# 36 kV drop-out fuse cutout

**Who and why**
- Rural utilities need a single-pole outdoor cutout to protect spur lines and pole transformers.
- From the ground, crews must see which fuse has blown and renew it with a hookstick.

**What it must do**
- When the link melts, the fuse holder drops open unaided and hangs as a visible break.
- It survives that fall and stays hung, yet lifts out by hookstick.
- A portable loadbreak tool can hang on it to open it under load.

**Ratings (IEC 60282-2)**
- 36 kV, 50 Hz, 100 A continuous, 6 kA breaking.
- Withstand to earth: 70 kV for one minute, 170 kV impulse.
- Creepage, live to earth: at least 720 mm (20 mm/kV).
- Open gap: at least 320 mm.

**Limits**
- Shut: at most 750 mm high as mounted.
- At most 15 kg, for one person on a pole.
- Withstands 200 N from the hookstick on the holder, or from the loadbreak tool off-centre.
- Works in rain and ice.

**Fits**
- Crossarm bracket with a level face and one M12 bolt.
- Conductors of 16 to 70 mm², or an M10 lug, at both ends.
- Standard links: 19 ±0.5 mm button, 9 mm sheath, tail up to 5 mm. Steady pull on a link stays under 44 N.

**Business**
- 20,000 a year.
- Factory cost: €40 or less. Utilities buy on price.

**Our shop**
- We are a mid-sized line-hardware maker with machining, presses, welding, assembly and a plating line.
- Regular suppliers cover rubber and plastic moulding, all common casting methods, forgings, ceramics, composites, extrusions, springs, galvanising and standard fasteners.

The designer's answer:

## What 36 kV and a falling holder ask for

Three needs set the size: 720 mm of creepage inside 750 mm of height, a contact that lets go by itself, and a holder that stops without breaking anything.

- **Hookstick or loadbreak tool:** 200 N, in the worst case on one side of the tool's anchor.
- **The fall:** the holder weighs about 1.35 kg and its mass centre drops about 0.39 m, so 1.35 × 9.81 × 0.39 = 5.2 J. With the tube and castings springing, I estimate a peak of 145 N m at the hinge. This needs a test.
- **Current:** 100 A through two separable contacts.

## One post, three fixings, a 20° lean

One insulator carries the upper contact, the hinge and, at its middle, the earthed mounting. The fuse tube stands 182 mm in front of its axis.

| Choice | Taken | Alternative | Why it loses |
|---|---|---|---|
| Surface | 9 + 9 sheds | smooth post | 720 mm each way is over 1.4 m |
| Body | porcelain | silicone on a glass rod | saves mass that the 15 kg limit doesn't need; the price aim favours clay |
| Attitude | leaning 20° | upright | the holder's weight acts about 40 mm in front of the hinge instead of about 100 |
| Exhaust | bottom only | both ends | hot gas would blow at the upper contact |
| Release | toggle with its own latch | link tail holds the contact load in line | 60 N on a link allowed 44 |

Each half has eight sheds with about 78 mm of surface, an end shed with 51 and about 60 mm of core and bosses: 735 mm. The grooves under the sheds supply 58 mm of that. Without them each half would need another shed, 42 mm more length in all.

## Holding the cap, then letting it go

The upper contact needs about 60 N. A beryllium copper leaf 28 × 1.2 mm carries 100 A at 3.0 A/mm². Pressing with 60 N by itself, 81 mm from its knee, it would see 6 × 60 × 81 / (28 × 1.2²) = 720 MPa, about its yield. So a coil spring presses and the leaf mainly conducts. The cap enters a dimple in the leaf by 2.5 mm.

To let go, the cap must sink further than the leaf can follow. A toggle pin joins the tube to the trunnion, 15 mm in front of the journals and 37 mm above them. When the toggle folds 25°, the pin sinks 9 mm; the tube's tilt takes back under 1 mm. The leaf follows for 3.5 mm, until its guide stud's head meets the hood, and the dimple takes 2.5. The remaining 2 mm frees the cap.

A sprung flipper latches the toggle with two fingers, and the taut link tail holds only the flipper. Its spring's torque changes by about 330 N mm over 71° of travel. On a lever of about 27 mm that is 12 N in the tail, plus preload and friction. When the link melts, the flipper unlatches the toggle and starts the tail on its way out; the arc's gas does the rest.

## A hinge that catches and releases

The trunnion's 15 mm journals lie in open slots of 15.5, so the holder lifts out from 70° of swing. Two eccentric cams press on silvered lower contacts when shut and leave them as the holder opens. Guards over the cams stop the recoil after 0.8 mm.

The holder hangs at about 150°. At 165° the cams' shoulders meet two stops inside the hinge's cheeks, whose overhang keeps the journals in their slots. The lower ferrule then clears the lower terminal by 8 mm.

I estimate 200 to 250 MPa in the trunnion's lug and the lower ferrule at this blow. Cast brass yields near 120, so hinge, trunnion and lower ferrule are aluminium bronze. That yields near 250 itself, so lug and ferrule need more section unless the measured peak proves lower. The upper ferrule and line clamps escape the blow and stay in cheaper brass.

## Steel for pulls, copper for current

The loadbreak tool hangs on an 8.5 mm rod with two horns, welded to a steel bracket that carries current only while the tool is in use. Copper there would only add cost. The rod's legs also guide the ferrule's neck, with 3.5 mm of play each side.

The tube is glass-epoxy wound on an arc-quenching fibre liner. Its 13 mm bore takes the 9 mm sheath. Where its 26 mm spigot enters the lower ferrule, the fall gives 145,000 / 1,390 = 104 MPa; the winder has yet to state what the tube bears in bending.

## Making 20,000 a year

This volume pays for progressive dies, forging dies and wax tools.

| Pieces | Material | Process | What it asks |
|---|---|---|---|
| Insulator | porcelain | turned, sockets routed green, fired | round roots, thick walls |
| Three inserts | steel S355 | drop-forged; middle one galvanised, end ones painted | 6° draft, one parting |
| Cement | Portland mortar | poured | grooved sockets, scalloped roots |
| Hood; hook bracket | DC01; S355 | stamped, galvanised | one thickness, bend radii |
| Upper pad; lower pad | copper ETP; brass C260 | stamped, tinned | same |
| Contact leaf, lower contacts; backing leaves; flipper | beryllium copper; 301; 304 | stamped | same |
| Loadbreak hook | S355 | bent rod, welded | one bend radius |
| Hinge, trunnion, lower ferrule | bronze CuAl10 | investment-cast, fits machined | even walls, slides that can leave |
| Upper ferrule, line clamps | brass CC754S | investment-cast | same |
| Cap | brass C360 | turned from hexagon bar | thread relief |
| Fuse tube, liner | insulation winding | wound; tube ends turned | plain cylinders, shoulders |
| Guide stud, shaft, toggle pin | stainless 304 | cold-headed | simple steps |
| Contact spring; flipper spring | stainless 304; 301 | coiled | moderate index |

Sand casting would leave the hinge's slots and stops to be milled; lost wax gives them nearly finished. Bolts, the cable stud, nuts, washers, rivets, the spring pin and links are bought.

## Closing it to line it up

1. Cement the three inserts into the insulator.
2. Rivet the contacts into the hinge, then bolt hinge and lower pad to the lower insert.
3. Thread the leaf through the hood, add the coil and stake the stud. Weld the hook to its bracket.
4. Bond and pin the ferrules to the tube. Add trunnion, flipper, link and cap.
5. Set the hook bracket's pegs in the upper insert, hang the holder and shut it, then bolt hood, bracket and upper pad. The shut holder lines them up within the play of their pegs. The larger spread of the fired porcelain is taken up in the cement, where a jig sets the inserts' spacing.

## Check against the brief

| Target | Verdict |
|---|---|
| Creepage 720 mm | met as drawn, about 735; firing can use up that 2%, so the drawing must ask for 720 as the least on fired pieces |
| Open gap 320 mm | met, about 420 |
| Height 750 mm | met, about 660 |
| Mass 15 kg | met, 13.2 |
| 200 N by hookstick or tool | to be tested; by sum it holds, the bracket with least to spare: pull ring about 65 MPa in brass; in S355 (355), bracket 265 and, with the tool pulled straight down and the cutout's own weight, mounting tab about 170 |
| 70 kV and 170 kV | to be tested; air to earth is about 285 mm, under the 320 that would need no impulse test; if it flashes over, the insulator must grow, for which the height leaves about 90 mm |
| 100 A | to be tested for temperature; lower contacts carry 3.5 A/mm² |
| 6 kA breaking | to be tested, low overloads too |
| Drops open, survives, stays hung, lifts out | to be tested; by sum the middle insert's rod passes its yield in the fall if the bracket is very stiff, so it needs a stronger steel |
| Link pull 44 N | to be tested |
| Link sizes | met: the button fits the M22 cap; the flipper's slot is 5.4 mm |
| M12 bracket, M10 lug | met: holes of 14 and 11 |
| 16 to 70 mm² | met with two grooves; on a single conductor the clamp tips by up to about 7° |
| Rain and ice | to be tested; cap and hood cover the top |
| Loadbreak tool hangs on and opens it | to be tried with the utilities' own tools, on hook and pull ring |
| €40 | not costed; needs suppliers' prices before release, first for the bronze castings; clay, stampings, steel hooks and brass where it suffices serve it |

The fall is the weak spot. The lower insert's 16.5 mm rod takes 145,000 / 441 = 329 MPa of the 345 that S355 yields at over 16 mm. If a very stiff bracket passed the whole blow to the mounting tab, a 7 mm tab would see about 590 MPa and bend. So the tab is 10 mm thick: 590 × (7/10)² = 289 MPa, and about 30 more from the cutout's weight, of the 355 that S355 yields at this thickness. The middle insert's rod is as thick and bears the cutout's weight too, so the whole blow would take it to about 360 MPa, past its yield. With little reserve in one rod and none in the other, I still rely on the give of the crossarm and the insulator's inertia. Before release both need a stronger steel, such as quenched and tempered C45, which yields at 430; the model still has S355. The fall test must use the utility's own bracket and leave both rods straight.

design.py (build123d, millimetres) builds the pieces and their assembly, and ends with product, the parts list, where each made piece names the folder of its shop programs. Its other words: bodies: what moves as one, the first standing still; joins: how the copies of a body hold; joints: a tree, each at 0 in the pose drawn; after: joints that move first; holds_by: the pair that keeps a setting, or hand, or load; flexible: thin and springy; stops: copies that meet at the end of a range; followers: pushed along until they touch; springs: their two ends; cables: drawn only; order: each copy with the way it comes from, and how far; show: about six seconds of the product at work; stands: false if it is held, hung or bolted down; mounted: what a wall, door or bench holds; comes_out: pulls right out; tube: a soft hose that may be pinched shut; flexes: a piece that bends as the hinge; in_place: wound, tied or threaded where it sits; yearly: how many are made in a year; spec: the ratings, loads, sizes and flows of such a product; turn: leaves its place by turning; tools: tool points with their payload; harnesses: wires and cables with their ends, holds and runs, cut to length. Part 1 of 2:

FILE: design.py
"""Drop-out expulsion fuse cutout, 36 kV 100 A. Sizes are taken upright, from the insulator's middle, x toward the tube."""
from math import acos, asin, atan2, cos, degrees, hypot, radians, sin, sqrt, tan

from build123d import *


LEAN = 20
HEIGHT = 359

# Insulator, cement and inserts
HALF_LENGTH, BOSS_R, BOSS_Z, WAIST_Z, CORE_R = 271, 44, 229, 30.5, 35
SHEDS, SHED_Z, SHED_PITCH, SHED_R, END_SHED_R = 9, 46, 21, 66.5, 57.5
SHED_TIP, SHED_TIP_R, SHED_ROOT_R, SHED_TOP, SHED_UNDER = 4.6, 2.6, 3, 16, 4
DRIP_R, DRIP_AT = 3, (44, 53)  # creepage grooves under the sheds
FACET_Z, FACET_SLOPE = 236, 13
SOCKET_H, SOCKET_W, SOCKET_DEPTH, CENTRE_MOUTH, ROOT_LENGTH = 21, 26, 58, 41, 55
KEY_DEPTH, KEY_W, KEY_AT = 1.5, 6, (23, 35)  # grooves round the sockets
END_KNEE_X, END_KNEE, END_SLANT = 45, 14, 25  # the end roots bend toward the core, under 11 to 35 of porcelain
ROD_D, INSERT_Z, FLAT_T, FLAT_W, UPPER_FLAT_END, LOWER_FLAT_END, FORGE_DRAFT = 16.5, 256, 12, 28, 19, 17, 6
TAB_KNEE, TAB_LENGTH, TAB_W, TAB_T = 22, 50, 32, 10
TAB_HOLE, TAB_HOLE_AT = 14, 33  # for the M12 bolt of a crossarm bracket
UPPER_BOLT_X, LOWER_BOLT_X, BOLT_HOLE, BOLT_SQUARE = 79, 69, 11, 11
PEG_D, PEG_HOLE, PEG_PITCH, HOOD_PEG_H, BRACKET_PEG_H = 5, 5.5, 24, 1.2, 2.5  # they square hood and hooks on the insert
PEG_X = [UPPER_BOLT_X + side * PEG_PITCH / 2 for side in (-1, 1)]
WASHER_T, CONICAL_T, CORNER_R = 2, 2.5, 3

# Fuse tube, ferrules, cap and link
TUBE_X, TUBE_D, SPIGOT_D, TUBE_BOTTOM, TUBE_TOP = 182, 30, 26, -296, 189
TUBE_BORE, LINER_BORE, BOND, LEAD_IN = 17, 13, 0.1, 0.8
FERRULE_D, UPPER_MOUTH, UPPER_SHOULDER, NECK_ROOT, LOWER_MOUTH, LOWER_END = 32, 157, 191.5, 195, -244, -290
NECK_D, NECK_PITCH, NECK_TOP, NECK_THREAD = 22, 1.5, 224.5, 13  # M22 x 1.5
RING_AT, RING_D, RING_T, RING_W, WEB_T, BLEND_R = (55.5, 165), 47, 4, 9, 4, 1
BUMPER_W, BUMPER_GAP, BUMPER_Z = 6, 2.5, (194.5, 202.5)
PIN_D, PIN_OFFSET, UPPER_PIN_Z, PIN_BOSS_D, PIN_GRIP = 3, 13, 181, 8, 26
CAP_AF, CAP_HEX, CAP_HEAD_D, CAP_DOME_R = 27, 17, 21, 17
CAP_DEPTH, CAP_RELIEF, CAP_RELIEF_D, CAP_FLAT_D, CAP_PIT_D, CAP_PIT = 14, 3, 22.4, 10, 7, 1.2
BUTTON_D, BUTTON_T, SHEATH_D, SHEATH_LENGTH, SLEEVE_LENGTH = 19, 2.5, 9, 150, 60  # IEEE C37.42 link
ELEMENT_D, ELEMENT_LENGTH = 1.5, 25
TAIL_D = 2.2
SOCKET_BORED = TUBE_TOP + BOND - UPPER_MOUTH
CAP_Z = NECK_TOP + BUTTON_T - CAP_DEPTH

# Upper contact and terminals
HOOD_X, HOOD_W, HOOD_H, HOOD_T, HOOD_R = (56, 215), 46, 27, 2, 2
HOOD_TOP = INSERT_Z + FLAT_T / 2 + HOOD_T
LEAF_T, LEAF_W, LEAF_R, SEAT_Z = 1.2, 28, 4, 235
LEAF_KNEE, SLOT_X, SLOT_W = 101, (99, 113), 29  # the leaf rises through the hood to the pad
DIMPLE_D, DIMPLE_H = 14, 3  # the cap enters 2.5, from up to 5 off centre
DIMPLE_TOP = SEAT_Z + LEAF_T + DIMPLE_H
DOME_Z = SEAT_Z - sqrt(CAP_DOME_R**2 - (DIMPLE_D / 2 + DIMPLE_H) ** 2) - CAP_Z
CAP_TOP, CAP_RIM = (DOME_Z + sqrt(CAP_DOME_R**2 - d**2 / 4) for d in (CAP_FLAT_D, CAP_HEAD_D))
STUD_D, STUD_HEAD_D, STUD_HEAD_T, LEAF_DROP, HEAD_CHAMFER = 4, 7.5, 1.6, 3.5, 0.5
STUD_HOLE, TENON_D, TENON_HEAD_D, TENON_HEAD_T = 5.5, 3, 4.5, 0.7
GUIDE_STUD = [(STUD_HEAD_D, STUD_HEAD_T), (STUD_D, HOOD_TOP + LEAF_DROP - DIMPLE_TOP), (TENON_D, LEAF_T), (TENON_HEAD_D, TENON_HEAD_T)]
COIL_D, COIL_WIRE, COIL_LENGTH = 10.5, 1.5, HOOD_TOP - HOOD_T - DIMPLE_TOP
BRACKET_T, BRACKET_W, BRACKET_R, BRACKET_X = 5, 28, 6, 155.5
HOOK_D, HOOK_Z, HOOK_DIP, HOOK_R, HOOK_LEG, HOOK_FLARE, HOOK_TIP = 8.5, 201, 3, 12, 82, 115, 38
HOOK_PLAY = 3.5  # each side of the ferrule's neck
HOOK_SPAN, HOOK_INSIDE_R = NECK_D + 2 * HOOK_PLAY + HOOK_D, HOOK_R - HOOK_D / 2
HOOK_X = BRACKET_X - BRACKET_T / 2 - HOOK_R + sqrt(HOOK_INSIDE_R**2 - (HOOK_R - (HOOK_SPAN - BRACKET_W) / 2) ** 2)
PAD_W, UPPER_PAD_T, LOWER_PAD_T, PAD_FRONT, PAD_END = 36, 4, 5, 52, 15  # takes an M10 lug or the line clamp
UPPER_CLAMP_Z, LOWER_CLAMP_Z, FOOT_Z, FOOT_TIP, FOOT_HOLE, FOOT_HOLE_X = 321, -307, -329, 71.5, 6.5, 61
CLAMP_L, CLAMP_W, CLAMP_H, CLAMP_RIB, CLAMP_RIB_H = 34, 41, 17, 16, 15
CLAMP_R, CLAMP_END_R, CLAMP_CROWN = 20, 13, 22
GROOVES = [(-9.5, 7.6, 4.2), (12, 10.6, 6.5)]  # place, width and depth for 16 to 35 and for 50 to 70 mm2
CLAMP_SLOT, TOE_D, TOE_HOLE, TOE_AT = 15, 4, 5, 14

# Hinge and toggle, measured from the journal
JOURNAL_X, JOURNAL_Z, JOURNAL_D, POCKET_R = 136, -303, 15, 7.75
HINGE_W, CHEEK_T, ROOF_T, WINDOW_W, WINDOW_R, HORN_X, HORN_Z = 86, 12, 10, 32, 10, 16.5, 26
ROOF_Z = -INSERT_Z - FLAT_T / 2 - JOURNAL_Z
REACH = TUBE_X - JOURNAL_X
ROOF_BACK, ROOF_BACK_W, CHEEK_BACK, WINDOW_BACK, JAW_Z = -78, 42, -57, -45, -23
GUARD_BACK, GUARD_W, GUARD_RAMP, RECOIL = -15, 10, 38, 0.8
SIDE_PLAY, FLARE = 1.5, 4
CONTACT_W, CONTACT_Y, CONTACT_T, CONTACT_R, BACKING_T, BACKING_R = 12, 23.5, 1.2, 4, 0.8, 6.5  # the ferrule passes between
RIVET_D, RIVET_PLAY, RIVET_X = 4, 0.1, (-42, -32)
CAM_R, CAM_RISE, HUB_R, SHAFT_GRIP = 18, 5, 8, 76
CAM_W, TRUNNION_W = HINGE_W - 2 * (CHEEK_T + SIDE_PLAY), SHAFT_GRIP - 0.2
LIFT_OUT, HANG, SWING = 70, 150, 165  # swing from which the holder can be lifted out, at which it hangs, and at its stop
STOP_ANGLE, STOP_R, STOP_W, STOP_END = 257, (9.5, 24), 13, (-40, 16)  # the stops' faces point at the journal's axis
TOGGLE, TOGGLE_HOLE, LUG_R, LUG_W, FORK_W, FORK_R, FORK_GAP = (15, 37), 7, 7.5, 12, 24, 7.5, 12.8
TOGGLE_TENON_HOLE, ARM_T = 5.5, (FORK_W - FORK_GAP) / 2
TOGGLE_PIN = [(10, 2), (TOGGLE_HOLE - RIVET_PLAY, FORK_W - ARM_T), (TOGGLE_TENON_HOLE - RIVET_PLAY, ARM_T), (8, 2)]
EYE_W, KEEL_W, KEEL_X = 8, 20, 28
BAY_W, BAY_TOP, ANVIL, BRIDGE_TOP = 21, 16, (-8.5, -8), 22  # room for the flipper
DETENT_X, DETENT_W, TOOTH_W, TOOTH_T, TOOTH_Z, FINGER_TOP = 10, 19, 24, 4, 7.5, 11.5
BRIDGE_X, TOOTH_ROOM = DETENT_X - 0.2, TOOTH_W + 1
POST_AT, POST_ANGLE, POST_BOSS_D, POST_D, POST_DEPTH, POST_LENGTH = (-33, 5.5), 35, 20, 8, 10, 30
POST_CORE, POST_TAPPED, POST_DRILLED, POST_WASHER_T = 6.8, 12, 15, 2
SHAFT_D, SHAFT_HOLE, SHAFT_HEAD_D, SHAFT_HEAD_T, SHAFT_BORE, SHAFT_BORE_DEPTH = 6, 6.2, 10, 1.5, 3.6, 3
FLIPPER_W, FLIPPER_T, FLIPPER_R, FLIPPER_DROP, FLIPPER_SLOPE, EAR_R = 20, 1.2, 1.2, 8, 22, 6
FLANGE_RUN, CURL_AT, CURL_R, CURL_ANGLE, CURL_LEG = (-2, 27), 36, 9, 75, 11
FORK_SLOT, FORK_DEPTH = 5.4, 3  # takes the 5 mm tail of a 100 A link
TORSION_WIRE, TORSION_R, TORSION_TURNS, TORSION_PITCH, TORSION_LEGS = 1.6, 4.5, 8, 1.7, (20, 14)
FOLD, FLIP_PULL, FOLD_PULL = 25, 18, 35  # the toggle's fold, and how far flipper and fold draw the link's tail
FLIP = degrees(atan2(-ANVIL[0], -ANVIL[1]) + acos(FLIPPER_DROP / hypot(*ANVIL))) - FLIPPER_SLOPE

ON_BASE = (Align.CENTER, Align.CENTER, Align.MIN)
HANGING = (Align.CENTER, Align.CENTER, Align.MAX)


def polar(start, length, angle):
    return start[0] + length * cos(radians(angle)), start[1] + length * sin(radians(angle))


def on_web(run, rise):
    """A point so far along the flipper's web, and so far above its underside."""
    return polar(polar((0, 0), run, -FLIPPER_SLOPE), rise - FLIPPER_DROP, 90 - FLIPPER_SLOPE)


def leg_lean(length, face):
    """How far a leg of the torsion spring leans to touch a face at that distance from the shaft."""
    return degrees(asin((face - TORSION_WIRE / 2) / hypot(length, TORSION_R)) - atan2(TORSION_R, length))


# Middle lines (x, z) of the bent strips
LEAF_Z, LEAF_SEAT = HOOD_TOP + LEAF_T / 2, SEAT_Z + LEAF_T / 2
UPPER_PAD_X, UPPER_PAD_Z = PAD_FRONT - UPPER_PAD_T / 2, HOOD_TOP + LEAF_T + UPPER_PAD_T / 2
LOWER_PAD_X, LOWER_PAD_Z = PAD_FRONT - LOWER_PAD_T / 2, JOURNAL_Z + ROOF_Z - ROOF_T - LOWER_PAD_T / 2
BRACKET_Z = INSERT_Z - FLAT_T / 2 - BRACKET_T / 2
CONTACT_X, CONTACT_Z = -CAM_R - CONTACT_T / 2, ROOF_Z - ROOF_T - CONTACT_T / 2
BACKING_X, BACKING_Z = (v - (CONTACT_T + BACKING_T) / 2 for v in (CONTACT_X, CONTACT_Z))
LEAF_LINE = [(62, LEAF_Z), (LEAF_KNEE, LEAF_Z), (159, LEAF_SEAT), (198, LEAF_SEAT), (220, 242.5)]
UPPER_PAD_LINE = [(UPPER_PAD_X, UPPER_CLAMP_Z + PAD_END), (UPPER_PAD_X, UPPER_PAD_Z), (124, UPPER_PAD_Z)]
LOWER_PAD_LINE = [(84, LOWER_PAD_Z), (LOWER_PAD_X, LOWER_PAD_Z), (LOWER_PAD_X, FOOT_Z), (FOOT_TIP, FOOT_Z)]
BRACKET_LINE = [(58, BRACKET_Z), (101.5, BRACKET_Z), (BRACKET_X, 207), (BRACKET_X, 186)]
CONTACT_LINE = [(RIVET_X[0] - 7, CONTACT_Z), (CONTACT_X, CONTACT_Z), (CONTACT_X, -1)]
BACKING_LINE = [(RIVET_X[0] - 7, BACKING_Z), (BACKING_X, BACKING_Z), (BACKING_X, 2)]
CURL_CORNER = on_web(CURL_AT, FLIPPER_T / 2)
FLIPPER_LINE = [on_web(FLANGE_RUN[0], FLIPPER_T / 2), CURL_CORNER, polar(CURL_CORNER, CURL_LEG, CURL_ANGLE - FLIPPER_SLOPE)]
HOOK_END = polar((HOOK_LEG, HOOK_SPAN / 2), HOOK_TIP, HOOK_FLARE)
LEG_ANGLES = (-FLIPPER_SLOPE - leg_lean(TORSION_LEGS[0], FLIPPER_DROP - FLIPPER_T), 90 + leg_lean(TORSION_LEGS[1], -ANVIL[0]))
TORSION_WRAP = 360 * TORSION_TURNS + 180 + LEG_ANGLES[0] - LEG_ANGLES[1]
STOP_NOSE, STOP_FOOT = (polar((0, 0), r, STOP_ANGLE) for r in STOP_R)
RIVETS = [(x, y, ROOF_Z) for y in (-CONTACT_Y, CONTACT_Y) for x in RIVET_X]
POST = Location((POST_AT[0], 0, POST_AT[1]), (0, 180 + POST_ANGLE, 0))  # z points out along the cable stud


def strip(line, thickness, radius, width, square_start=False):
    """Sheet bent along a middle line, with that inside radius and round corners."""
    with BuildPart() as bent:
        with BuildLine(Plane.XZ) as path:
            FilletPolyline(*line, radius=radius + thickness / 2)
        (x0, z0), (x1, z1) = line[:2]
        with BuildSketch(Plane((x0, 0, z0), x_dir=(0, 1, 0), z_dir=(x1 - x0, 0, z1 - z0))):
            Rectangle(width, thickness)
        sweep(path=path.wire())
        corners = [bent.edges().sort_by_distance((x, y, z))[0] for x, z in (line[0], line[-1])[square_start:] for y in (-width / 2, width / 2)]
        fillet(corners, CORNER_R)
    return bent.part


def outline(*corners):
    """A face through corners (x, y), or (x, y, radius) where they are rounded."""
    if sum(a[0] * b[1] - a[1] * b[0] for a, b in zip(corners, corners[1:] + corners[:1])) < 0:
        corners = corners[::-1]
    with BuildSketch() as shape:
        Polygon(*[c[:2] for c in corners], align=None)
        for radius in sorted({c[2] for c in corners if len(c) == 3}):
            points = shape.vertices()
            fillet([min(points, key=lambda v: hypot(v.X - c[0], v.Y - c[1])) for c in corners if c[2:] == (radius,)], radius)
    return shape.sketch


UPPER_KNEE, LOWER_KNEE = Pos(END_KNEE_X, 0, INSERT_Z), Location((END_KNEE_X, 0, -INSERT_Z), (180, 0, 0))
END_ROOT = Rot(0, -END_SLANT, 0) * Pos(-END_KNEE, 0, 0)
SOCKETS = [*[knee * END_ROOT * Rot(0, 90, 0) for knee in (UPPER_KNEE, LOWER_KNEE)], Location((-CENTRE_MOUTH, 0, 0), (0, -90, 0))]


def socket(length):
    """From its floor up; the cement stands to z = 0. The oval keys the cement against twist, the grooves against pull."""
    with BuildPart() as room:
        with BuildSketch(*[Plane.XY.offset(-depth) for depth in KEY_AT]):
            SlotOverall(SOCKET_W + 2 * KEY_DEPTH, SOCKET_H + 2 * KEY_DEPTH, rotation=90)
        extrude(amount=KEY_W / 2, both=True)
        fillet(room.faces().filter_by(Axis.Z).edges(), 2)
        with BuildSketch(Plane.XY.offset(-SOCKET_DEPTH)):
            SlotOverall(SOCKET_W, SOCKET_H, rotation=90)
        extrude(amount=length)
        fillet(room.edges().group_by(Axis.Z)[0], 4)
    return room.part


def make_insulator():
    sheds = [(side * (SHED_Z + n * SHED_PITCH), SHED_R if n < SHEDS - 1 else END_SHED_R) for side in (1, -1) for n in range(SHEDS)]
    bosses = [(BOSS_R, WAIST_Z - 1, 5), (CORE_R, WAIST_Z - 1, 2.5), (CORE_R, BOSS_Z, 3), (BOSS_R, BOSS_Z, 4), (BOSS_R, HALF_LENGTH, 7)]
    corners, drips = {1: [], -1: []}, []
    for z, radius in sorted(sheds):
        under, top = z - SHED_TIP / 2, z + SHED_TIP / 2
        fall, rise = tan(radians(SHED_UNDER)), tan(radians(SHED_TOP))
        corners[1 if z > 0 else -1] += [(CORE_R, under - (radius - CORE_R) * fall, SHED_ROOT_R), (radius, under, SHED_TIP_R),
                                        (radius, top, SHED_TIP_R), (CORE_R, top + (radius - CORE_R) * rise, SHED_ROOT_R)]
        drips += [(r, under - (radius - r) * fall) for r in DRIP_AT if r + 2 * DRIP_R < radius]
    lower = [(r, -z, edge) for r, z, edge in reversed(bosses)]
    with BuildPart() as insulator:
        with BuildSketch(Plane.XZ):
            add(outline((0, -HALF_LENGTH), *lower[:3], *corners[-1], *lower[3:], *bosses[:2], *corners[1], *bosses[2:], (0, HALF_LENGTH)))
            with Locations(*drips):
                Circle(DRIP_R, mode=Mode.SUBTRACT)
        revolve(axis=Axis.Z)
        with BuildSketch(Plane.XZ):  # facets round the end sockets
            x, z = polar((BOSS_R, FACET_Z), 40, 90 + FACET_SLOPE)
            for side in (1, -1):
                add(outline((2 * BOSS_R - x, side * (2 * FACET_Z - z)), (2 * BOSS_R - x, side * z), (x, side * z)))
            Rectangle(4 * SHED_R, 2 * BOSS_Z, mode=Mode.SUBTRACT)
        extrude(amount=BOSS_R, both=True, mode=Mode.SUBTRACT)
        with Locations(*SOCKETS):
            add(socket(2 * SOCKET_DEPTH), mode=Mode.SUBTRACT)
    return insulator.part


def root(reach):
    """An insert's rod along x, cemented where x < 0; the scallops key it against pull and twist."""
    with BuildPart() as rod:
        with BuildSketch():
            add(outline((-ROOT_LENGTH, 0), (reach + 6, 0), (reach + 6, 3), (reach, ROD_D / 2, 4), (-ROOT_LENGTH, ROD_D / 2)))
        revolve(axis=Axis.X)
        with BuildSketch(Plane.XZ):
            with Locations((-ROOT_LENGTH / 2, 0)), GridLocations(11, ROD_D + 6, 3, 2):
                Circle(5)
            with Locations((-ROOT_LENGTH, 0)):  # chisel end, which leaves the dies
                add(outline((0.5, 0), (6, 9), (-1, 9), (-1, -9), (6, -9)))
        extrude(amount=ROD_D, both=True, mode=Mode.SUBTRACT)
    return rod.part


def make_cement():
    with BuildPart() as cement:
        add(socket(SOCKET_DEPTH))
        add(root(10), rotation=(0, -90, 0), mode=Mode.SUBTRACT)
    return cement.part


def end_insert(bolt_x, beyond):
    """The forging; its flat lies along x from the knee."""
    end = bolt_x + beyond - END_KNEE_X
    with BuildPart() as insert:
        with BuildSketch():
            add(outline((-1, -FLAT_W / 2, 10), (end, -FLAT_W / 2, 4), (end, FLAT_W / 2, 4), (-1, FLAT_W / 2, 10)))
        extrude(amount=FLAT_T / 2, taper=FORGE_DRAFT)
        fillet(insert.edges().group_by(Axis.Z)[-1], 1.5)
        mirror(about=Plane.XY)
        add(END_ROOT * root(END_KNEE))
    return insert.part


def make_upper_insert():
    with BuildPart() as insert:
        add(end_insert(UPPER_BOLT_X, UPPER_FLAT_END))
        with Locations((UPPER_BOLT_X - END_KNEE_X, 0)):
            Hole(BOLT_HOLE / 2)
            with GridLocations(PEG_PITCH, 0, 2, 1):
                Hole(PEG_HOLE / 2)
    return insert.part


def make_lower_insert():
    with BuildPart() as insert:
        add(end_insert(LOWER_BOLT_X, LOWER_FLAT_END))
        with Locations((LOWER_BOLT_X - END_KNEE_X, 0)):
            Hole(BOLT_HOLE / 2)
    return insert.part


def make_centre_insert():
    """The tab lies level, along -x from the knee."""
    with BuildPart() as insert:
        with BuildSketch(), Locations((-TAB_LENGTH, 0)):
            RectangleRounded(TAB_LENGTH + 1, TAB_W, 10, align=(Align.MIN, Align.CENTER))
        extrude(amount=TAB_T / 2, taper=FORGE_DRAFT)
        fillet(insert.edges().group_by(Axis.Z)[-1], 1.5)
        mirror(about=Plane.XY)
        add(Rot(0, 180 + LEAN, 0) * Pos(-TAB_KNEE, 0, 0) * root(TAB_KNEE - 1))
        with Locations((-TAB_HOLE_AT, 0)):
            Hole(TAB_HOLE / 2)
    return insert.part


def hood_side():
    """Corners (x, z) of the hood's flanks, from the roof at the back round to the roof at the front."""
    (back, front), rim = HOOD_X, HOOD_TOP - HOOD_H
    return [(back, HOOD_TOP), (back, rim + 10, 3), (back + 9, rim, 3), (front - 18, rim, 10), (front, rim + 7, 3), (front, HOOD_TOP)]


def make_hood():
    with BuildPart() as hood:
        with BuildSketch(Plane.YZ.offset(HOOD_X[0])):
            for wall, mode in ((0, Mode.ADD), (HOOD_T, Mode.SUBTRACT)):
                y, top, radius = HOOD_W / 2 - wall, HOOD_TOP - wall, HOOD_R + HOOD_T - wall
                add(outline((-y, HOOD_TOP - HOOD_H), (y, HOOD_TOP - HOOD_H), (y, top, radius), (-y, top, radius)), mode=mode)
        extrude(amount=HOOD_X[1] - HOOD_X[0])
        with BuildSketch(Plane.XZ):
            add(outline(*hood_side()))
        extrude(amount=HOOD_W, both=True, mode=Mode.INTERSECT)
        with BuildSketch(Plane.XY.offset(HOOD_TOP)):
            with Locations((UPPER_BOLT_X, 0)):
                Rectangle(BOLT_SQUARE, BOLT_SQUARE)
            with Locations((sum(SLOT_X) / 2, 0)):
                Rectangle(SLOT_X[1] - SLOT_X[0], SLOT_W)
            with Locations((TUBE_X, 0)):
                Circle(STUD_HOLE / 2)
        extrude(amount=-HOOD_T, mode=Mode.SUBTRACT)
        for z, mode in ((HOOD_TOP - HOOD_T, Mode.ADD), (HOOD_TOP, Mode.SUBTRACT)):  # half-sheared pegs
            with Locations(*[(x, 0, z) for x in PEG_X]):
                Cylinder(PEG_D / 2, HOOD_PEG_H, align=HANGING, mode=mode)
    return hood.part


def make_contact_leaf():
    with BuildPart() as leaf:
        add(strip(LEAF_LINE, LEAF_T, LEAF_R, LEAF_W))
        for z, mode in ((SEAT_Z + LEAF_T, Mode.ADD), (SEAT_Z, Mode.SUBTRACT)):  # dimple that seats the cap
            with Locations((TUBE_X, 0, z)):
                Cone(DIMPLE_D / 2 + DIMPLE_H, DIMPLE_D / 2, DIMPLE_H, align=ON_BASE, mode=mode)
        with Locations((TUBE_X, 0, DIMPLE_TOP)):
            Hole((TENON_D + RIVET_PLAY) / 2)
        with Locations((UPPER_BOLT_X, 0, LEAF_Z)):
            Box(BOLT_SQUARE, BOLT_SQUARE, LEAF_T, mode=Mode.SUBTRACT)
    return leaf.part


def make_contact_spring():
    """The room that the coil fills."""
    return ring(COIL_D - 2 * COIL_WIRE, COIL_D, COIL_LENGTH)


def shouldered_rivet(head, shank, tenon, tail):
    """Each part is (across, long). The shoulder, at z = 0, takes the force that sets the tail."""
    with BuildPart() as rivet:
        for (d, length), z, side in ((shank, 0, ON_BASE), (head, shank[1], ON_BASE), (tenon, 0, HANGING), (tail, -tenon[1], HANGING)):
            with Locations((0, 0, z)):
                Cylinder(d / 2, length, align=side)
        rims = rivet.edges().sort_by(Axis.Z)
        chamfer([rims[0], rims[-1]], HEAD_CHAMFER)
    return rivet.part


def make_guide_stud():
    return shouldered_rivet(*GUIDE_STUD)


def make_toggle_pin():
    return shouldered_rivet(*TOGGLE_PIN)


def make_hook_bracket():
    with BuildPart() as bracket:
        add(strip(BRACKET_LINE, BRACKET_T, BRACKET_R, BRACKET_W))
        with Locations((UPPER_BOLT_X, 0, BRACKET_Z)):
            Hole(BOLT_HOLE / 2)
        for z, mode in ((BRACKET_Z + BRACKET_T / 2, Mode.ADD), (BRACKET_Z - BRACKET_T / 2, Mode.SUBTRACT)):  # half-sheared pegs
            with Locations(*[(x, 0, z) for x in PEG_X]):
                Cylinder(PEG_D / 2, BRACKET_PEG_H, align=ON_BASE, mode=mode)
    return bracket.part


def make_loadbreak_hook():
    """A U whose horns curl outward and back, so that the loadbreak tool can't slip off."""
    half = [HOOK_END, (HOOK_LEG, HOOK_SPAN / 2), (0, HOOK_SPAN / 2)]
    with BuildPart() as hook:
        with BuildLine() as path:
            FilletPolyline(*half, *[(x, -y) for x, y in reversed(half)], radius=HOOK_R)
        with BuildSketch(path.wire() ^ 0):
            Circle(HOOK_D / 2)
        sweep()
        chamfer(hook.faces().filter_by(GeomType.PLANE).edges(), 1.5)
    return hook.part


UPPER_SEAT = Location((PAD_FRONT - UPPER_PAD_T, 0, UPPER_CLAMP_Z), (0, -90, 180))
LOWER_SEAT = Location((PAD_FRONT - LOWER_PAD_T, 0, LOWER_CLAMP_Z), (0, -90, 0))


def pad(line, thickness, bolt_x, seat):
    with BuildPart() as terminal:
        add(strip(line, thickness, thickness, PAD_W))
        with Locations((bolt_x, 0, line[1][1])):
            Box(BOLT_SQUARE, BOLT_SQUARE, thickness, mode=Mode.SUBTRACT)
        with Locations(seat):
            Hole(BOLT_HOLE / 2)
            with Locations((TOE_AT, 0)):
                Hole(TOE_HOLE / 2)
    return terminal.part


def make_upper_pad():
    return pad(UPPER_PAD_LINE, UPPER_PAD_T, UPPER_BOLT_X, UPPER_SEAT)


def make_lower_pad():
    with BuildPart() as terminal:
        add(pad(LOWER_PAD_LINE, LOWER_PAD_T, LOWER_BOLT_X, LOWER_SEAT))
        with Locations((FOOT_HOLE_X, 0, FOOT_Z)):
            Hole(FOOT_HOLE / 2, LOWER_PAD_T)
    return terminal.part


def clamp_body():
    with BuildPart() as clamp:
        with BuildSketch(Plane.YZ):  # rib from groove to groove
            RectangleRounded(CLAMP_W, 2 * CLAMP_RIB_H, 6)
        extrude(amount=CLAMP_RIB / 2, both=True)
        fillet(clamp.faces().filter_by(Axis.X).edges(), 2)
        with BuildSketch(Plane.XY.offset(CLAMP_H - CLAMP_R)):  # dome; on its crown the nut bears near the bolt's axis when the clamp tips
            half = [(CLAMP_L / 2, 0), (CLAMP_L / 2, CLAMP_END_R, 12), (CLAMP_CROWN / 2, CLAMP_R, 8)]
            add(outline(*half, *[(-x, *rest) for x, *rest in reversed(half)]))
        revolve(axis=Axis((0, 0, CLAMP_H - CLAMP_R), (1, 0, 0)), revolution_arc=180)
        split(bisect_by=Plane.XY)
    return clamp.part


def make_line_clamp():
    """On one conductor it tips by up to about 7 degrees, and its far rim bears on the pad as a heel."""
    with BuildPart() as clamp:
        add(clamp_body())
        with BuildSketch(Plane.YZ):
            for y, width, depth in GROOVES:
                with Locations((y, depth - width)):
                    SlotOverall(2 * width, width, rotation=90)
        extrude(amount=CLAMP_L, both=True, mode=Mode.SUBTRACT)
        with BuildSketch():
            SlotOverall(CLAMP_SLOT, BOLT_HOLE, rotation=90)
        extrude(amount=2 * CLAMP_H, mode=Mode.SUBTRACT)
        with Locations((TOE_AT, 0)):  # toe that keeps it from turning on the pad
            Cylinder(TOE_D / 2, UPPER_PAD_T, align=HANGING)
    return clamp.part


def jaw_mouth():
    """The room between the horns, which flares upward and forward to lead the trunnion in."""
    inside = HINGE_W / 2 - CHEEK_T
    with BuildPart() as mouth:
        with BuildSketch(Plane.YZ):
            add(outline((-inside, POCKET_R), (inside, POCKET_R), (inside + FLARE, HORN_Z + 1), (-inside - FLARE, HORN_Z + 1)))
        extrude(amount=HORN_X)
        with BuildSketch():
            add(outline((HORN_X - FLARE, -inside), (HORN_X - FLARE, inside), (HORN_X, inside + FLARE), (HORN_X, -inside - FLARE)))
        extrude(amount=HORN_Z + 1, both=True)
    return mouth.part


def stop_side():
    with BuildSketch(Plane.XZ) as side:  # clear of the shut cam and the contact's tip
        add(outline((*STOP_NOSE, 1), (*STOP_FOOT, 1), (-8.5, -22.5, 3), (-24, -7), (STOP_END[0], STOP_END[1] - 2), STOP_END,
                    (*polar(STOP_NOSE, 20, 90 + LIFT_OUT), 6)))
    return side.sketch


def hinge_stops():
    """Lugs inside the cheeks that end the swing and run out as ribs; their overhang keeps the journals in their pockets."""
    inside = HINGE_W / 2 - CHEEK_T
    with BuildPart() as stops:
        extrude(stop_side(), inside, dir=(0, 1, 0))
        with BuildSketch():
            add(outline((STOP_END[0], inside), (STOP_END[0], inside - 1), (GUARD_BACK, inside - STOP_W, 10), (0, inside - STOP_W), (0, inside)))
        extrude(amount=ROOF_Z, both=True, mode=Mode.INTERSECT)
        mirror(about=Plane.XZ)
    return stops.part


def hinge_casting():
    bolt_x, seat = LOWER_BOLT_X - JOURNAL_X, ROOF_Z - ROOF_T
    ramp = polar((0, CAM_RISE + RECOIL), CAM_R, 90 + GUARD_RAMP)
    with BuildPart() as hinge:
        with BuildSketch(Plane.XZ):
            add(outline((ROOF_BACK, ROOF_Z), (ROOF_BACK, seat), (CHEEK_BACK, seat), (-4, JAW_Z, 10), (HORN_X - 1, JAW_Z, 10), (HORN_X, HORN_Z, 2),
                        (HORN_X - 5, HORN_Z, 2), (POCKET_R, 6), (POCKET_R, 0), (-POCKET_R, 0), (-POCKET_R, 6), (-9.5, 30), (-13, ROOF_Z)))
            Circle(POCKET_R, mode=Mode.SUBTRACT)
        extrude(amount=HINGE_W / 2, both=True)
        with BuildSketch():  # it narrows to the tail
            half = [(ROOF_BACK, ROOF_BACK_W / 2), (CHEEK_BACK, HINGE_W / 2), (HORN_X + 1, HINGE_W / 2)]
            add(outline(*half, *[(x, -y) for x, y in reversed(half)]))
        extrude(amount=ROOF_Z, both=True, mode=Mode.INTERSECT)
        fillet([e for e in hinge.edges().group_by(Axis.Z)[-1] if abs(e.center().Y) > 1], 2)
        with BuildPart(mode=Mode.SUBTRACT) as room:
            Box(-2 * ROOF_BACK, HINGE_W - 2 * CHEEK_T, 2 * seat)
            fillet([e for e in room.edges().group_by(Axis.Z)[-1] if abs(e.center().Y) > 1], 1.2)
            for side in (1, -1):  # guards over the cams: they hold the journals down as the holder closes, and take the recoil
                with BuildSketch(Plane.XZ.offset(side * HINGE_W / 2)):
                    add(outline(*[(x, ramp[1] + (x - ramp[0]) * tan(radians(GUARD_RAMP))) for x in (GUARD_BACK, 0)], (0, ROOF_Z), (GUARD_BACK, ROOF_Z)))
                extrude(amount=-side * (CHEEK_T + GUARD_W), mode=Mode.SUBTRACT)
        fillet([hinge.edges().filter_by(Axis.Y).sort_by_distance((-POCKET_R, y, CAM_R + CAM_RISE))[0] for y in (-CONTACT_Y, CONTACT_Y)], 2)
        add(jaw_mouth(), mode=Mode.SUBTRACT)
        add(hinge_stops())
        with BuildSketch(Plane.XY.offset(ROOF_Z)):  # window for the lifting eye, and the bolt's square
            RectangleRounded(-2 * WINDOW_BACK, WINDOW_W, WINDOW_R)
            with Locations((bolt_x, 0)):
                Rectangle(BOLT_SQUARE, BOLT_SQUARE)
        extrude(amount=-ROOF_T, mode=Mode.SUBTRACT)
        with BuildSketch(Plane.XZ):  # lug that squares the hinge on the insert's end
            face = bolt_x + LOWER_FLAT_END + 0.3
            add(outline((face, ROOF_Z), (WINDOW_BACK, ROOF_Z), (WINDOW_BACK, ROOF_Z + 9), (face, ROOF_Z + 9)))
        extrude(amount=FLAT_W / 2, both=True)
        with BuildPart() as beads:
            with BuildSketch(Plane.XZ.offset(HINGE_W / 2)):
                SlotCenterPoint((-25.5, 8.5), (-3.5, -14.5), 4.5)
            extrude(amount=2)
            fillet(beads.edges().group_by(Axis.Y)[0], 1.8)
            mirror(about=Plane.XZ)
    return hinge.part


def make_hinge():
    with BuildPart() as hinge:
        add(hinge_casting())
        with Locations(*RIVETS):
            Hole((RIVET_D + RIVET_PLAY) / 2, ROOF_T)
    return hinge.part


def riveted_leaf(line, thickness, radius):
    with BuildPart() as leaf:
        add(strip(line, thickness, radius, CONTACT_W))
        with Locations(*[(x, 0, line[0][1]) for x in RIVET_X]):
            Hole((RIVET_D + RIVET_PLAY) / 2)
    return leaf.part


def make_lower_contact():
    return riveted_leaf(CONTACT_LINE, CONTACT_T, CONTACT_R)


def make_backing_leaf():
    return riveted_leaf(BACKING_LINE, BACKING_T, BACKING_R)


def trunnion_casting():
    heel, toe = polar(POST_AT, 23.5, -POST_ANGLE), polar(POST_AT, -6, -POST_ANGLE)
    with BuildPart() as trunnion:
        with BuildSketch(Plane.XZ):  # eccentric cams; their flats pass the hinge's guards, their shoulders meet its stops
            with Locations((0, CAM_RISE)):
                Circle(CAM_R)
            flat = polar((0, 0), -HUB_R, LIFT_OUT)
            add(outline(polar(flat, 40, 90 + LIFT_OUT), flat, (0, 0), polar((0, 0), 40, STOP_ANGLE + SWING), (-40, 40)), mode=Mode.INTERSECT)
            Circle(HUB_R)
        extrude(amount=CAM_W / 2, both=True)
        Cylinder(JOURNAL_D / 2, TRUNNION_W, rotation=(90, 0, 0))
        with BuildSketch(Plane.XZ):  # anvil and bridge
            add(outline(ANVIL, (ANVIL[0], BAY_TOP), (BRIDGE_X, BAY_TOP), (BRIDGE_X, BRIDGE_TOP + 1), (-CAM_R - 1, BRIDGE_TOP + 1, 10),
                        polar(POST_AT, 19.5, -POST_ANGLE), (*heel, 6)))
        extrude(amount=BAY_W / 2 + 2, both=True)
        with BuildSketch(Plane.XZ):  # lifting eye
            add(outline(polar(POST_AT, 21, -POST_ANGLE), toe, (-36, 36, 12), (-21, 51, 14), (6, 50, 8), (14, 54, 2), (18, TOGGLE[1]), (0, BAY_TOP), (-14, BAY_TOP)))
            add(outline((-31.5, 26, 3), (-31, 34, 7), (-19, 46.5, 10), (8, 45.5, 4), (8, 33, 4), (-2, 24, 4)), mode=Mode.SUBTRACT)
        extrude(amount=EYE_W / 2, both=True)
        with BuildSketch(Plane.XZ):  # toggle lug; its nose ends the fold
            add(outline((-11, BRIDGE_TOP - 1), (BRIDGE_X, BRIDGE_TOP), polar(TOGGLE, LUG_R - 1, -45), polar(TOGGLE, LUG_R - 0.5, 135)))
            with Locations(Location(TOGGLE, FOLD)):
                Circle(LUG_R)
                add(outline((0, -LUG_R), (12, -LUG_R), (12, -2, 2), (2, LUG_R - 1)))
        extrude(amount=LUG_W / 2, both=True)
        with Locations(POST):
            Cylinder(POST_BOSS_D / 2, POST_DRILLED + 2, align=HANGING)
        with BuildSketch(Plane.XZ):  # bay for the flipper and the detent
            add(outline((ANVIL[0], -20), (20, -20), (20, BRIDGE_TOP), (BRIDGE_X, BRIDGE_TOP), (BRIDGE_X, BAY_TOP), (ANVIL[0], BAY_TOP, 2)))
        extrude(amount=BAY_W / 2, both=True, mode=Mode.SUBTRACT)
        with Locations((BRIDGE_X, 0, 0)):  # room for the detent's tooth
            Box(CAM_R, TOOTH_ROOM, BRIDGE_TOP, align=(Align.MIN, Align.CENTER, Align.MIN), mode=Mode.SUBTRACT)
    return trunnion.part


def make_trunnion():
    with BuildPart() as trunnion:
        add(trunnion_casting())
        with Locations(POST):
            Hole(POST_D / 2, POST_TAPPED)
            Hole(POST_CORE / 2, POST_DRILLED)
        with BuildSketch(Plane.XZ):
            Circle(SHAFT_HOLE / 2)
            with Locations(TOGGLE):
                Circle(TOGGLE_HOLE / 2)
        extrude(amount=HINGE_W, both=True, mode=Mode.SUBTRACT)
    return trunnion.part


def flipper_side():
    """Corners (x, z) of a flipper's flange, above its bend: ear, latch finger and rim."""
    foot, finger = FLIPPER_T + FLIPPER_R, DETENT_X + TOOTH_T + 0.1
    return [on_web(FLANGE_RUN[0], foot), (*on_web(-EAR_R, foot + 3), 3), (*on_web(-EAR_R, FLIPPER_DROP + EAR_R), 5), (6, 4), (finger, 4, 1),
            (finger, FINGER_TOP, 0.8), (finger + 4, FINGER_TOP, 2), (*on_web(17, 6), 1.5), (*on_web(FLANGE_RUN[1], 6), 3), on_web(FLANGE_RUN[1], foot)]


def make_flipper():
    start, tip = on_web(FLANGE_RUN[0], 0), FLIPPER_LINE[-1]
    along = polar((0, 0), 1, -FLIPPER_SLOPE)
    foot = FLIPPER_T + FLIPPER_R
    with BuildPart() as flipper:
        with BuildSketch(Plane((start[0], 0, start[1]), x_dir=(0, 1, 0), z_dir=(along[0], 0, along[1]))):  # bend under the flange
            with Locations((foot - FLIPPER_W / 2, foot)):
                Circle(foot)
                Circle(FLIPPER_R, mode=Mode.SUBTRACT)
                Rectangle(foot, foot, align=Align.MAX, mode=Mode.INTERSECT)
        extrude(amount=FLANGE_RUN[1] - FLANGE_RUN[0])
        with BuildSketch(Plane.XZ.offset(FLIPPER_W / 2)):
            add(outline(*flipper_side()))
            Circle(SHAFT_HOLE / 2, mode=Mode.SUBTRACT)
        extrude(amount=-FLIPPER_T)
        mirror(about=Plane.XZ)
        add(strip(FLIPPER_LINE, FLIPPER_T, CURL_R, FLIPPER_W - 2 * foot, square_start=True))
        with Locations(Location((tip[0], 0, tip[1]), (0, FLIPPER_SLOPE - CURL_ANGLE, 0))):  # fork for the link's tail
            Box(2 * FORK_DEPTH, FORK_SLOT, 2 * FLIPPER_T, mode=Mode.SUBTRACT)
    return flipper.part


def torsion_legs():
    """Tip and root of the leg on the flipper, then of the leg on the anvil."""
    half, legs = TORSION_PITCH * TORSION_WRAP / 720, []
    for length, angle, side in zip(TORSION_LEGS, LEG_ANGLES, (-1, 1)):
        start = polar((0, 0), TORSION_R, angle + 90 * side)
        legs.append([Vector(x, side * half, z) for x, z in (polar(start, length, angle), start)])
    return legs


def make_flipper_spring():
    (tip, start), (_, end) = torsion_legs()
    coil = Plane((0, start.Y, 0), x_dir=(start.X, 0, start.Z), z_dir=(0, 1, 0)) * Helix(TORSION_PITCH, end.Y - start.Y, TORSION_R)
    with BuildPart() as spring:
        with BuildSketch(Plane(start, z_dir=start - tip)):
            Circle(TORSION_WIRE / 2)
        sweep(path=coil, is_frenet=True)
        for face, length in zip(spring.faces().filter_by(GeomType.PLANE).sort_by(Axis.Y), TORSION_LEGS):
            extrude(face, length)
    return spring.part


def make_flipper_shaft():
    with BuildPart() as shaft:
        Cylinder(SHAFT_D / 2, SHAFT_GRIP)
        with Locations((0, 0, (SHAFT_GRIP + SHAFT_HEAD_T) / 2), (0, 0, -(SHAFT_GRIP + SHAFT_HEAD_T) / 2)):
            Cylinder(SHAFT_HEAD_D / 2, SHAFT_HEAD_T)
        rims = shaft.edges().sort_by(Axis.Z)
        chamfer([rims[0], rims[-1]], 0.8)
        with Locations((0, 0, SHAFT_GRIP / 2 + SHAFT_HEAD_T)):  # the tubular end, rolled over
            Hole(SHAFT_BORE / 2, SHAFT_BORE_DEPTH)
    return shaft.part


LOWER_PIN_Z = JOURNAL_Z + TOGGLE[1]


def make_fuse_tube():
    spigot = (SPIGOT_D - BOND) / 2
    with BuildPart() as tube:
        with BuildSketch(Plane.XZ):
            add(outline((TUBE_BORE / 2, TUBE_BOTTOM), (spigot - LEAD_IN, TUBE_BOTTOM), (spigot, TUBE_BOTTOM + LEAD_IN), (spigot, LOWER_MOUTH),
                        (TUBE_D / 2, LOWER_MOUTH), (TUBE_D / 2, UPPER_MOUTH), (spigot, UPPER_MOUTH), (spigot, TUBE_TOP - LEAD_IN),
                        (spigot - LEAD_IN, TUBE_TOP), (TUBE_BORE / 2, TUBE_TOP)))
            with Locations((PIN_OFFSET, UPPER_PIN_Z), (PIN_OFFSET, LOWER_PIN_Z)):  # round grooves for the ferrules' pins and the epoxy
                Circle(PIN_D / 2, mode=Mode.SUBTRACT)
        revolve(axis=Axis.Z)
    return tube.part


def make_tube_liner():
    return ring(LINER_BORE, TUBE_BORE, TUBE_TOP - TUBE_BOTTOM)


def tube_seat(d, depth):
    """A ferrule's bore with its lead-in, up from the mouth."""
    mouth = SPIGOT_D / 2 + LEAD_IN
    with BuildPart() as seat:
        Cylinder(d / 2, depth, align=ON_BASE)
        Cone(mouth, d / 2, mouth - d / 2, align=ON_BASE)
    return seat.part


def upper_ferrule_body():
    with BuildPart() as ferrule:
        with BuildSketch(Plane.XZ), Locations(RING_AT):  # pull ring
            Circle(RING_D / 2)
            Circle(RING_D / 2 - RING_T, mode=Mode.SUBTRACT)
        extrude(amount=RING_W / 2, both=True)
        fillet(ferrule.edges().filter_by(GeomType.CIRCLE), 1.4)
        with BuildSketch(Plane.XZ):
            add(outline((14, 165), (RING_AT[0], 165), (41, 176), (27, 190, 12), (14, 190)))
            with Locations(RING_AT):
                Circle(RING_D / 2 - 1, mode=Mode.SUBTRACT)
        extrude(amount=WEB_T / 2, both=True)
        with BuildSketch(Plane.XZ):
            add(outline((0, UPPER_MOUTH), (FERRULE_D / 2, UPPER_MOUTH), (FERRULE_D / 2, UPPER_SHOULDER, 2.5), (NECK_D / 2, NECK_ROOT, 1.5),
                        (NECK_D / 2, NECK_TOP - 1), (NECK_D / 2 - 1, NECK_TOP), (0, NECK_TOP)))
        revolve(axis=Axis.Z)
        fillet(ferrule.edges(Select.NEW).filter_by(Axis.Z), BLEND_R)
        with Locations(Location((PIN_OFFSET, 0, UPPER_PIN_Z), (90, 0, 0))):
            Cylinder(PIN_BOSS_D / 2, PIN_GRIP)
        with BuildSketch(Plane.XZ):  # bumper: it meets the hook bracket before the cap can overshoot the dimple
            nose, (low, high) = BRACKET_X + BRACKET_T / 2 + BUMPER_GAP - TUBE_X, BUMPER_Z
            add(outline((-NECK_D / 3, high), (nose, high, 1.5), (nose, low, 1.5), (-NECK_D / 3, low - 8)))
        extrude(amount=BUMPER_W / 2, both=True)
    return ferrule.part


def make_upper_ferrule():
    with BuildPart() as ferrule:
        add(upper_ferrule_body())
        with Locations(Location((PIN_OFFSET, 0, UPPER_PIN_Z), (90, 0, 0))):
            Hole((PIN_D + RIVET_PLAY) / 2)
        with Locations((0, 0, UPPER_MOUTH)):
            add(tube_seat(SPIGOT_D, SOCKET_BORED), mode=Mode.SUBTRACT)
            Hole(LINER_BORE / 2)
    return ferrule.part


def lower_ferrule_body():
    top, bottom = LOWER_MOUTH - JOURNAL_Z, LOWER_END - JOURNAL_Z
    with BuildPart() as ferrule:
        with BuildSketch(Plane.XZ):  # fork
            SlotCenterPoint(((TOGGLE[0] + REACH) / 2, TOGGLE[1]), TOGGLE, 2 * FORK_R)
        extrude(amount=FORK_W / 2, both=True)
        Box(4 * REACH, FORK_GAP, 2 * top, mode=Mode.SUBTRACT)
        with BuildSketch(Plane.XZ):  # detent, and the step that the trunnion's nose folds onto
            step = TOGGLE[0] + 9
            add(outline((DETENT_X + 1, bottom + 1), (REACH, bottom + 1), (REACH, TOGGLE[1] - LUG_R), (step, TOGGLE[1] - LUG_R),
                        (step + 3, BRIDGE_TOP - 1, 2), (DETENT_X + 1, BRIDGE_TOP - 1)))
        extrude(amount=EYE_W / 2, both=True)
        for width, up_to in ((DETENT_W, BRIDGE_TOP - 1), (TOOTH_W, FINGER_TOP + 2)):  # back on the trunnion, tooth for the flipper's fingers
            with BuildSketch(Plane.XZ), Locations((DETENT_X, TOOTH_Z)):
                RectangleRounded(TOOTH_T, up_to - TOOTH_Z, 0.6, align=Align.MIN)
            extrude(amount=width / 2, both=True)
        with BuildSketch(Plane.XY.offset(bottom + 1)), Locations((REACH, 0)):  # keel under the fork
            RectangleRounded(REACH - KEEL_X, KEEL_W, 2, align=(Align.MAX, Align.CENTER))
        extrude(amount=TOGGLE[1] - FORK_R - bottom - 1)
        with Locations((REACH, 0, bottom)):
            Cylinder(FERRULE_D / 2, top - bottom, align=ON_BASE)
        fillet(ferrule.edges(Select.NEW).filter_by(Axis.Z), BLEND_R)
    return ferrule.part


def make_lower_ferrule():
    with BuildPart() as ferrule:
        add(lower_ferrule_body())
        with Locations(Location((REACH, 0, LOWER_MOUTH - JOURNAL_Z), (180, 0, 0))):
            add(tube_seat(SPIGOT_D, LOWER_MOUTH - LOWER_END), mode=Mode.SUBTRACT)
        with BuildSketch(Plane.XZ):
            with Locations(TOGGLE):
                Circle(TOGGLE_TENON_HOLE / 2)
            with Locations((REACH - PIN_OFFSET, TOGGLE[1])):
                Circle(PIN_D / 2)
        extrude(amount=FERRULE_D, both=True, mode=Mode.SUBTRACT)
        with BuildSketch(Plane.XZ), Locations(TOGGLE):
            Circle(TOGGLE_HOLE / 2)
        extrude(amount=-FERRULE_D, mode=Mode.SUBTRACT)
    return ferrule.part


def make_cap():
    with BuildPart() as cap:
        add(hexagon(CAP_AF, CAP_HEX))
        with BuildSketch(Plane.XZ):  # domed contact head
            with BuildLine():
                Polyline((CAP_FLAT_D / 2, CAP_TOP), (0, CAP_TOP), (0, CAP_HEX), (CAP_HEAD_D / 2, CAP_HEX), (CAP_HEAD_D / 2, CAP_RIM))
                RadiusArc((CAP_FLAT_D / 2, CAP_TOP), (CAP_HEAD_D / 2, CAP_RIM), CAP_DOME_R)
            make_face()
        revolve(axis=Axis.Z)
        with Locations((0, 0, CAP_TOP)):  # clears the guide stud's staked end
            Hole(CAP_PIT_D / 2, CAP_PIT)
        Hole(NECK_D / 2, CAP_DEPTH)
        with Locations((0, 0, CAP_DEPTH)):
            Cylinder(CAP_RELIEF_D / 2, CAP_RELIEF, align=HANGING, mode=Mode.SUBTRACT)
    return cap.part


def make_link_head():
    with BuildPart() as head:
        Cylinder(BUTTON_D / 2, BUTTON_T, align=ON_BASE)
        Cylinder(SHEATH_D / 2, SHEATH_LENGTH, align=HANGING)
        with Locations((0, 0, -SHEATH_LENGTH)):
            Hole(SHEATH_D / 2 - 1, SLEEVE_LENGTH + ELEMENT_LENGTH)
    return head.part


def make_link_sleeve():
    with BuildPart() as sleeve:
        Cylinder(SHEATH_D / 2 - 1.1, SLEEVE_LENGTH, align=ON_BASE)
        Cylinder(ELEMENT_D / 2, SLEEVE_LENGTH + ELEMENT_LENGTH, align=ON_BASE)
    return sleeve.part


def ring(bore, outside, height):
    with BuildPart() as part:
        Cylinder(outside / 2, height, align=ON_BASE)
        Hole(bore / 2)
    return part.part


def hexagon(flats, height):
    """A hexagon with its corners chamfered at 30 degrees."""
    fall = flats / 10 * tan(radians(30))
    with BuildPart() as part:
        with BuildSketch():
            RegularPolygon(flats / 2, 6, major_radius=False)
        extrude(amount=height)
        with BuildSketch(Plane.XZ):
            land = flats / 2 - 0.2
            add(outline((0, 0), (land, 0), (land + flats / 10, fall), (land + flats / 10, height - fall), (land, height), (0, height)))
        revolve(axis=Axis.Z, mode=Mode.INTERSECT)
    return part.part


def make_stud(d, length):
    with BuildPart() as stud:
        Cylinder(d / 2, length, align=HANGING)
        chamfer(stud.edges().sort_by(Axis.Z)[0], 0.6)
    return stud.part


def make_nut(d, flats, height):
    with BuildPart() as nut:
        add(hexagon(flats, height))
        Hole(d / 2)
    return nut.part


def make_clamp_bolt():
    with BuildPart() as bolt:
        add(hexagon(16, 6.4))
        add(make_stud(10, 40))
    return bolt.part


def make_carriage_bolt(length):
    """DIN 603 M10."""
    with BuildPart() as bolt:
        with BuildSketch(Plane.XZ):
            with BuildLine():
                Polyline((0, 5), (0, 0), (12, 0))
                TangentArc((0, 5), (12, 0), tangent=(1, 0))
            make_face()
        revolve(axis=Axis.Z)
        Box(10, 10, 6, align=HANGING)
        Cylinder(4.5, length - 26, align=HANGING)
        with Locations((0, 0, 26 - length)):
            add(make_stud(10, 26))
    return bolt.part


def make_spring_pin():
    """ISO 8752."""
    with BuildPart() as pin:
        Cylinder(PIN_D / 2, FORK_W, align=HANGING)
        chamfer(pin.edges().filter_by(GeomType.CIRCLE), 0.3)
        Hole(PIN_D / 2 - 0.6)
        Box(0.36, PIN_D, FORK_W, align=(Align.CENTER, Align.MIN, Align.MAX), mode=Mode.SUBTRACT)
    return pin.part


def make_rivet(d, grip):
    with BuildPart() as rivet:
        with BuildSketch(Plane.XZ):
            rim, crown = 0.875 * d, 0.6 * d
            with BuildLine():
                TangentArc((0, crown), (rim, 0), tangent=(1, 0))
                Polyline((rim, 0), (d / 2, 0), (d / 2, -grip), (rim, -grip))
                TangentArc((0, -grip - crown), (rim, -grip), tangent=(1, 0))
                Line((0, crown), (0, -grip - crown))
            make_face()
        revolve(axis=Axis.Z)
    return rivet.part

MOUNT = Location((0, 0, HEIGHT), (0, LEAN, 0))
JOURNAL = MOUNT * Pos(JOURNAL_X, 0, JOURNAL_Z)
TUBE = MOUNT * Pos(TUBE_X, 0, 0)
UPPER_STACK = MOUNT * Location((UPPER_BOLT_X, 0, BRACKET_Z - BRACKET_T / 2), (180, 0, 0))
LOWER_STACK = MOUNT * Pos(LOWER_BOLT_X, 0, FLAT_T / 2 - INSERT_Z)
CLAMPS = [MOUNT * UPPER_SEAT, MOUNT * LOWER_SEAT]
BOLT_SEATS = [MOUNT * Location((PAD_FRONT, 0, z), (0, 90, 0)) for z in (UPPER_CLAMP_Z, LOWER_CLAMP_Z)]
NUTS = [*[place * Pos(0, 0, CONICAL_T) for place in (UPPER_STACK, LOWER_STACK)], *[place * Pos(0, 0, CLAMP_H + WASHER_T) for place in CLAMPS]]
TAB = MOUNT * Location((-CENTRE_MOUTH - TAB_KNEE, 0, 0), (0, -LEAN, 0))
HOOK = Location((HOOK_X, 0, HOOK_Z), (0, HOOK_DIP, 0))
ACROSS = Rot(90, 0, 0)

if __name__ == "__main__":
    cement, clamp, clamp_bolt, nut = make_cement(), make_line_clamp(), make_clamp_bolt(), make_nut(10, 16, 8.4)
    contact, backing, rivet = make_lower_contact(), make_backing_leaf(), make_rivet(RIVET_D, ROOF_T + CONTACT_T + BACKING_T)
    stack_bolt, washer, conical = make_carriage_bolt(40), ring(10.5, 20, WASHER_T), ring(10.5, 23, CONICAL_T)
    sides = [JOURNAL * Pos(0, y, 0) for y in (-CONTACT_Y, CONTACT_Y)]
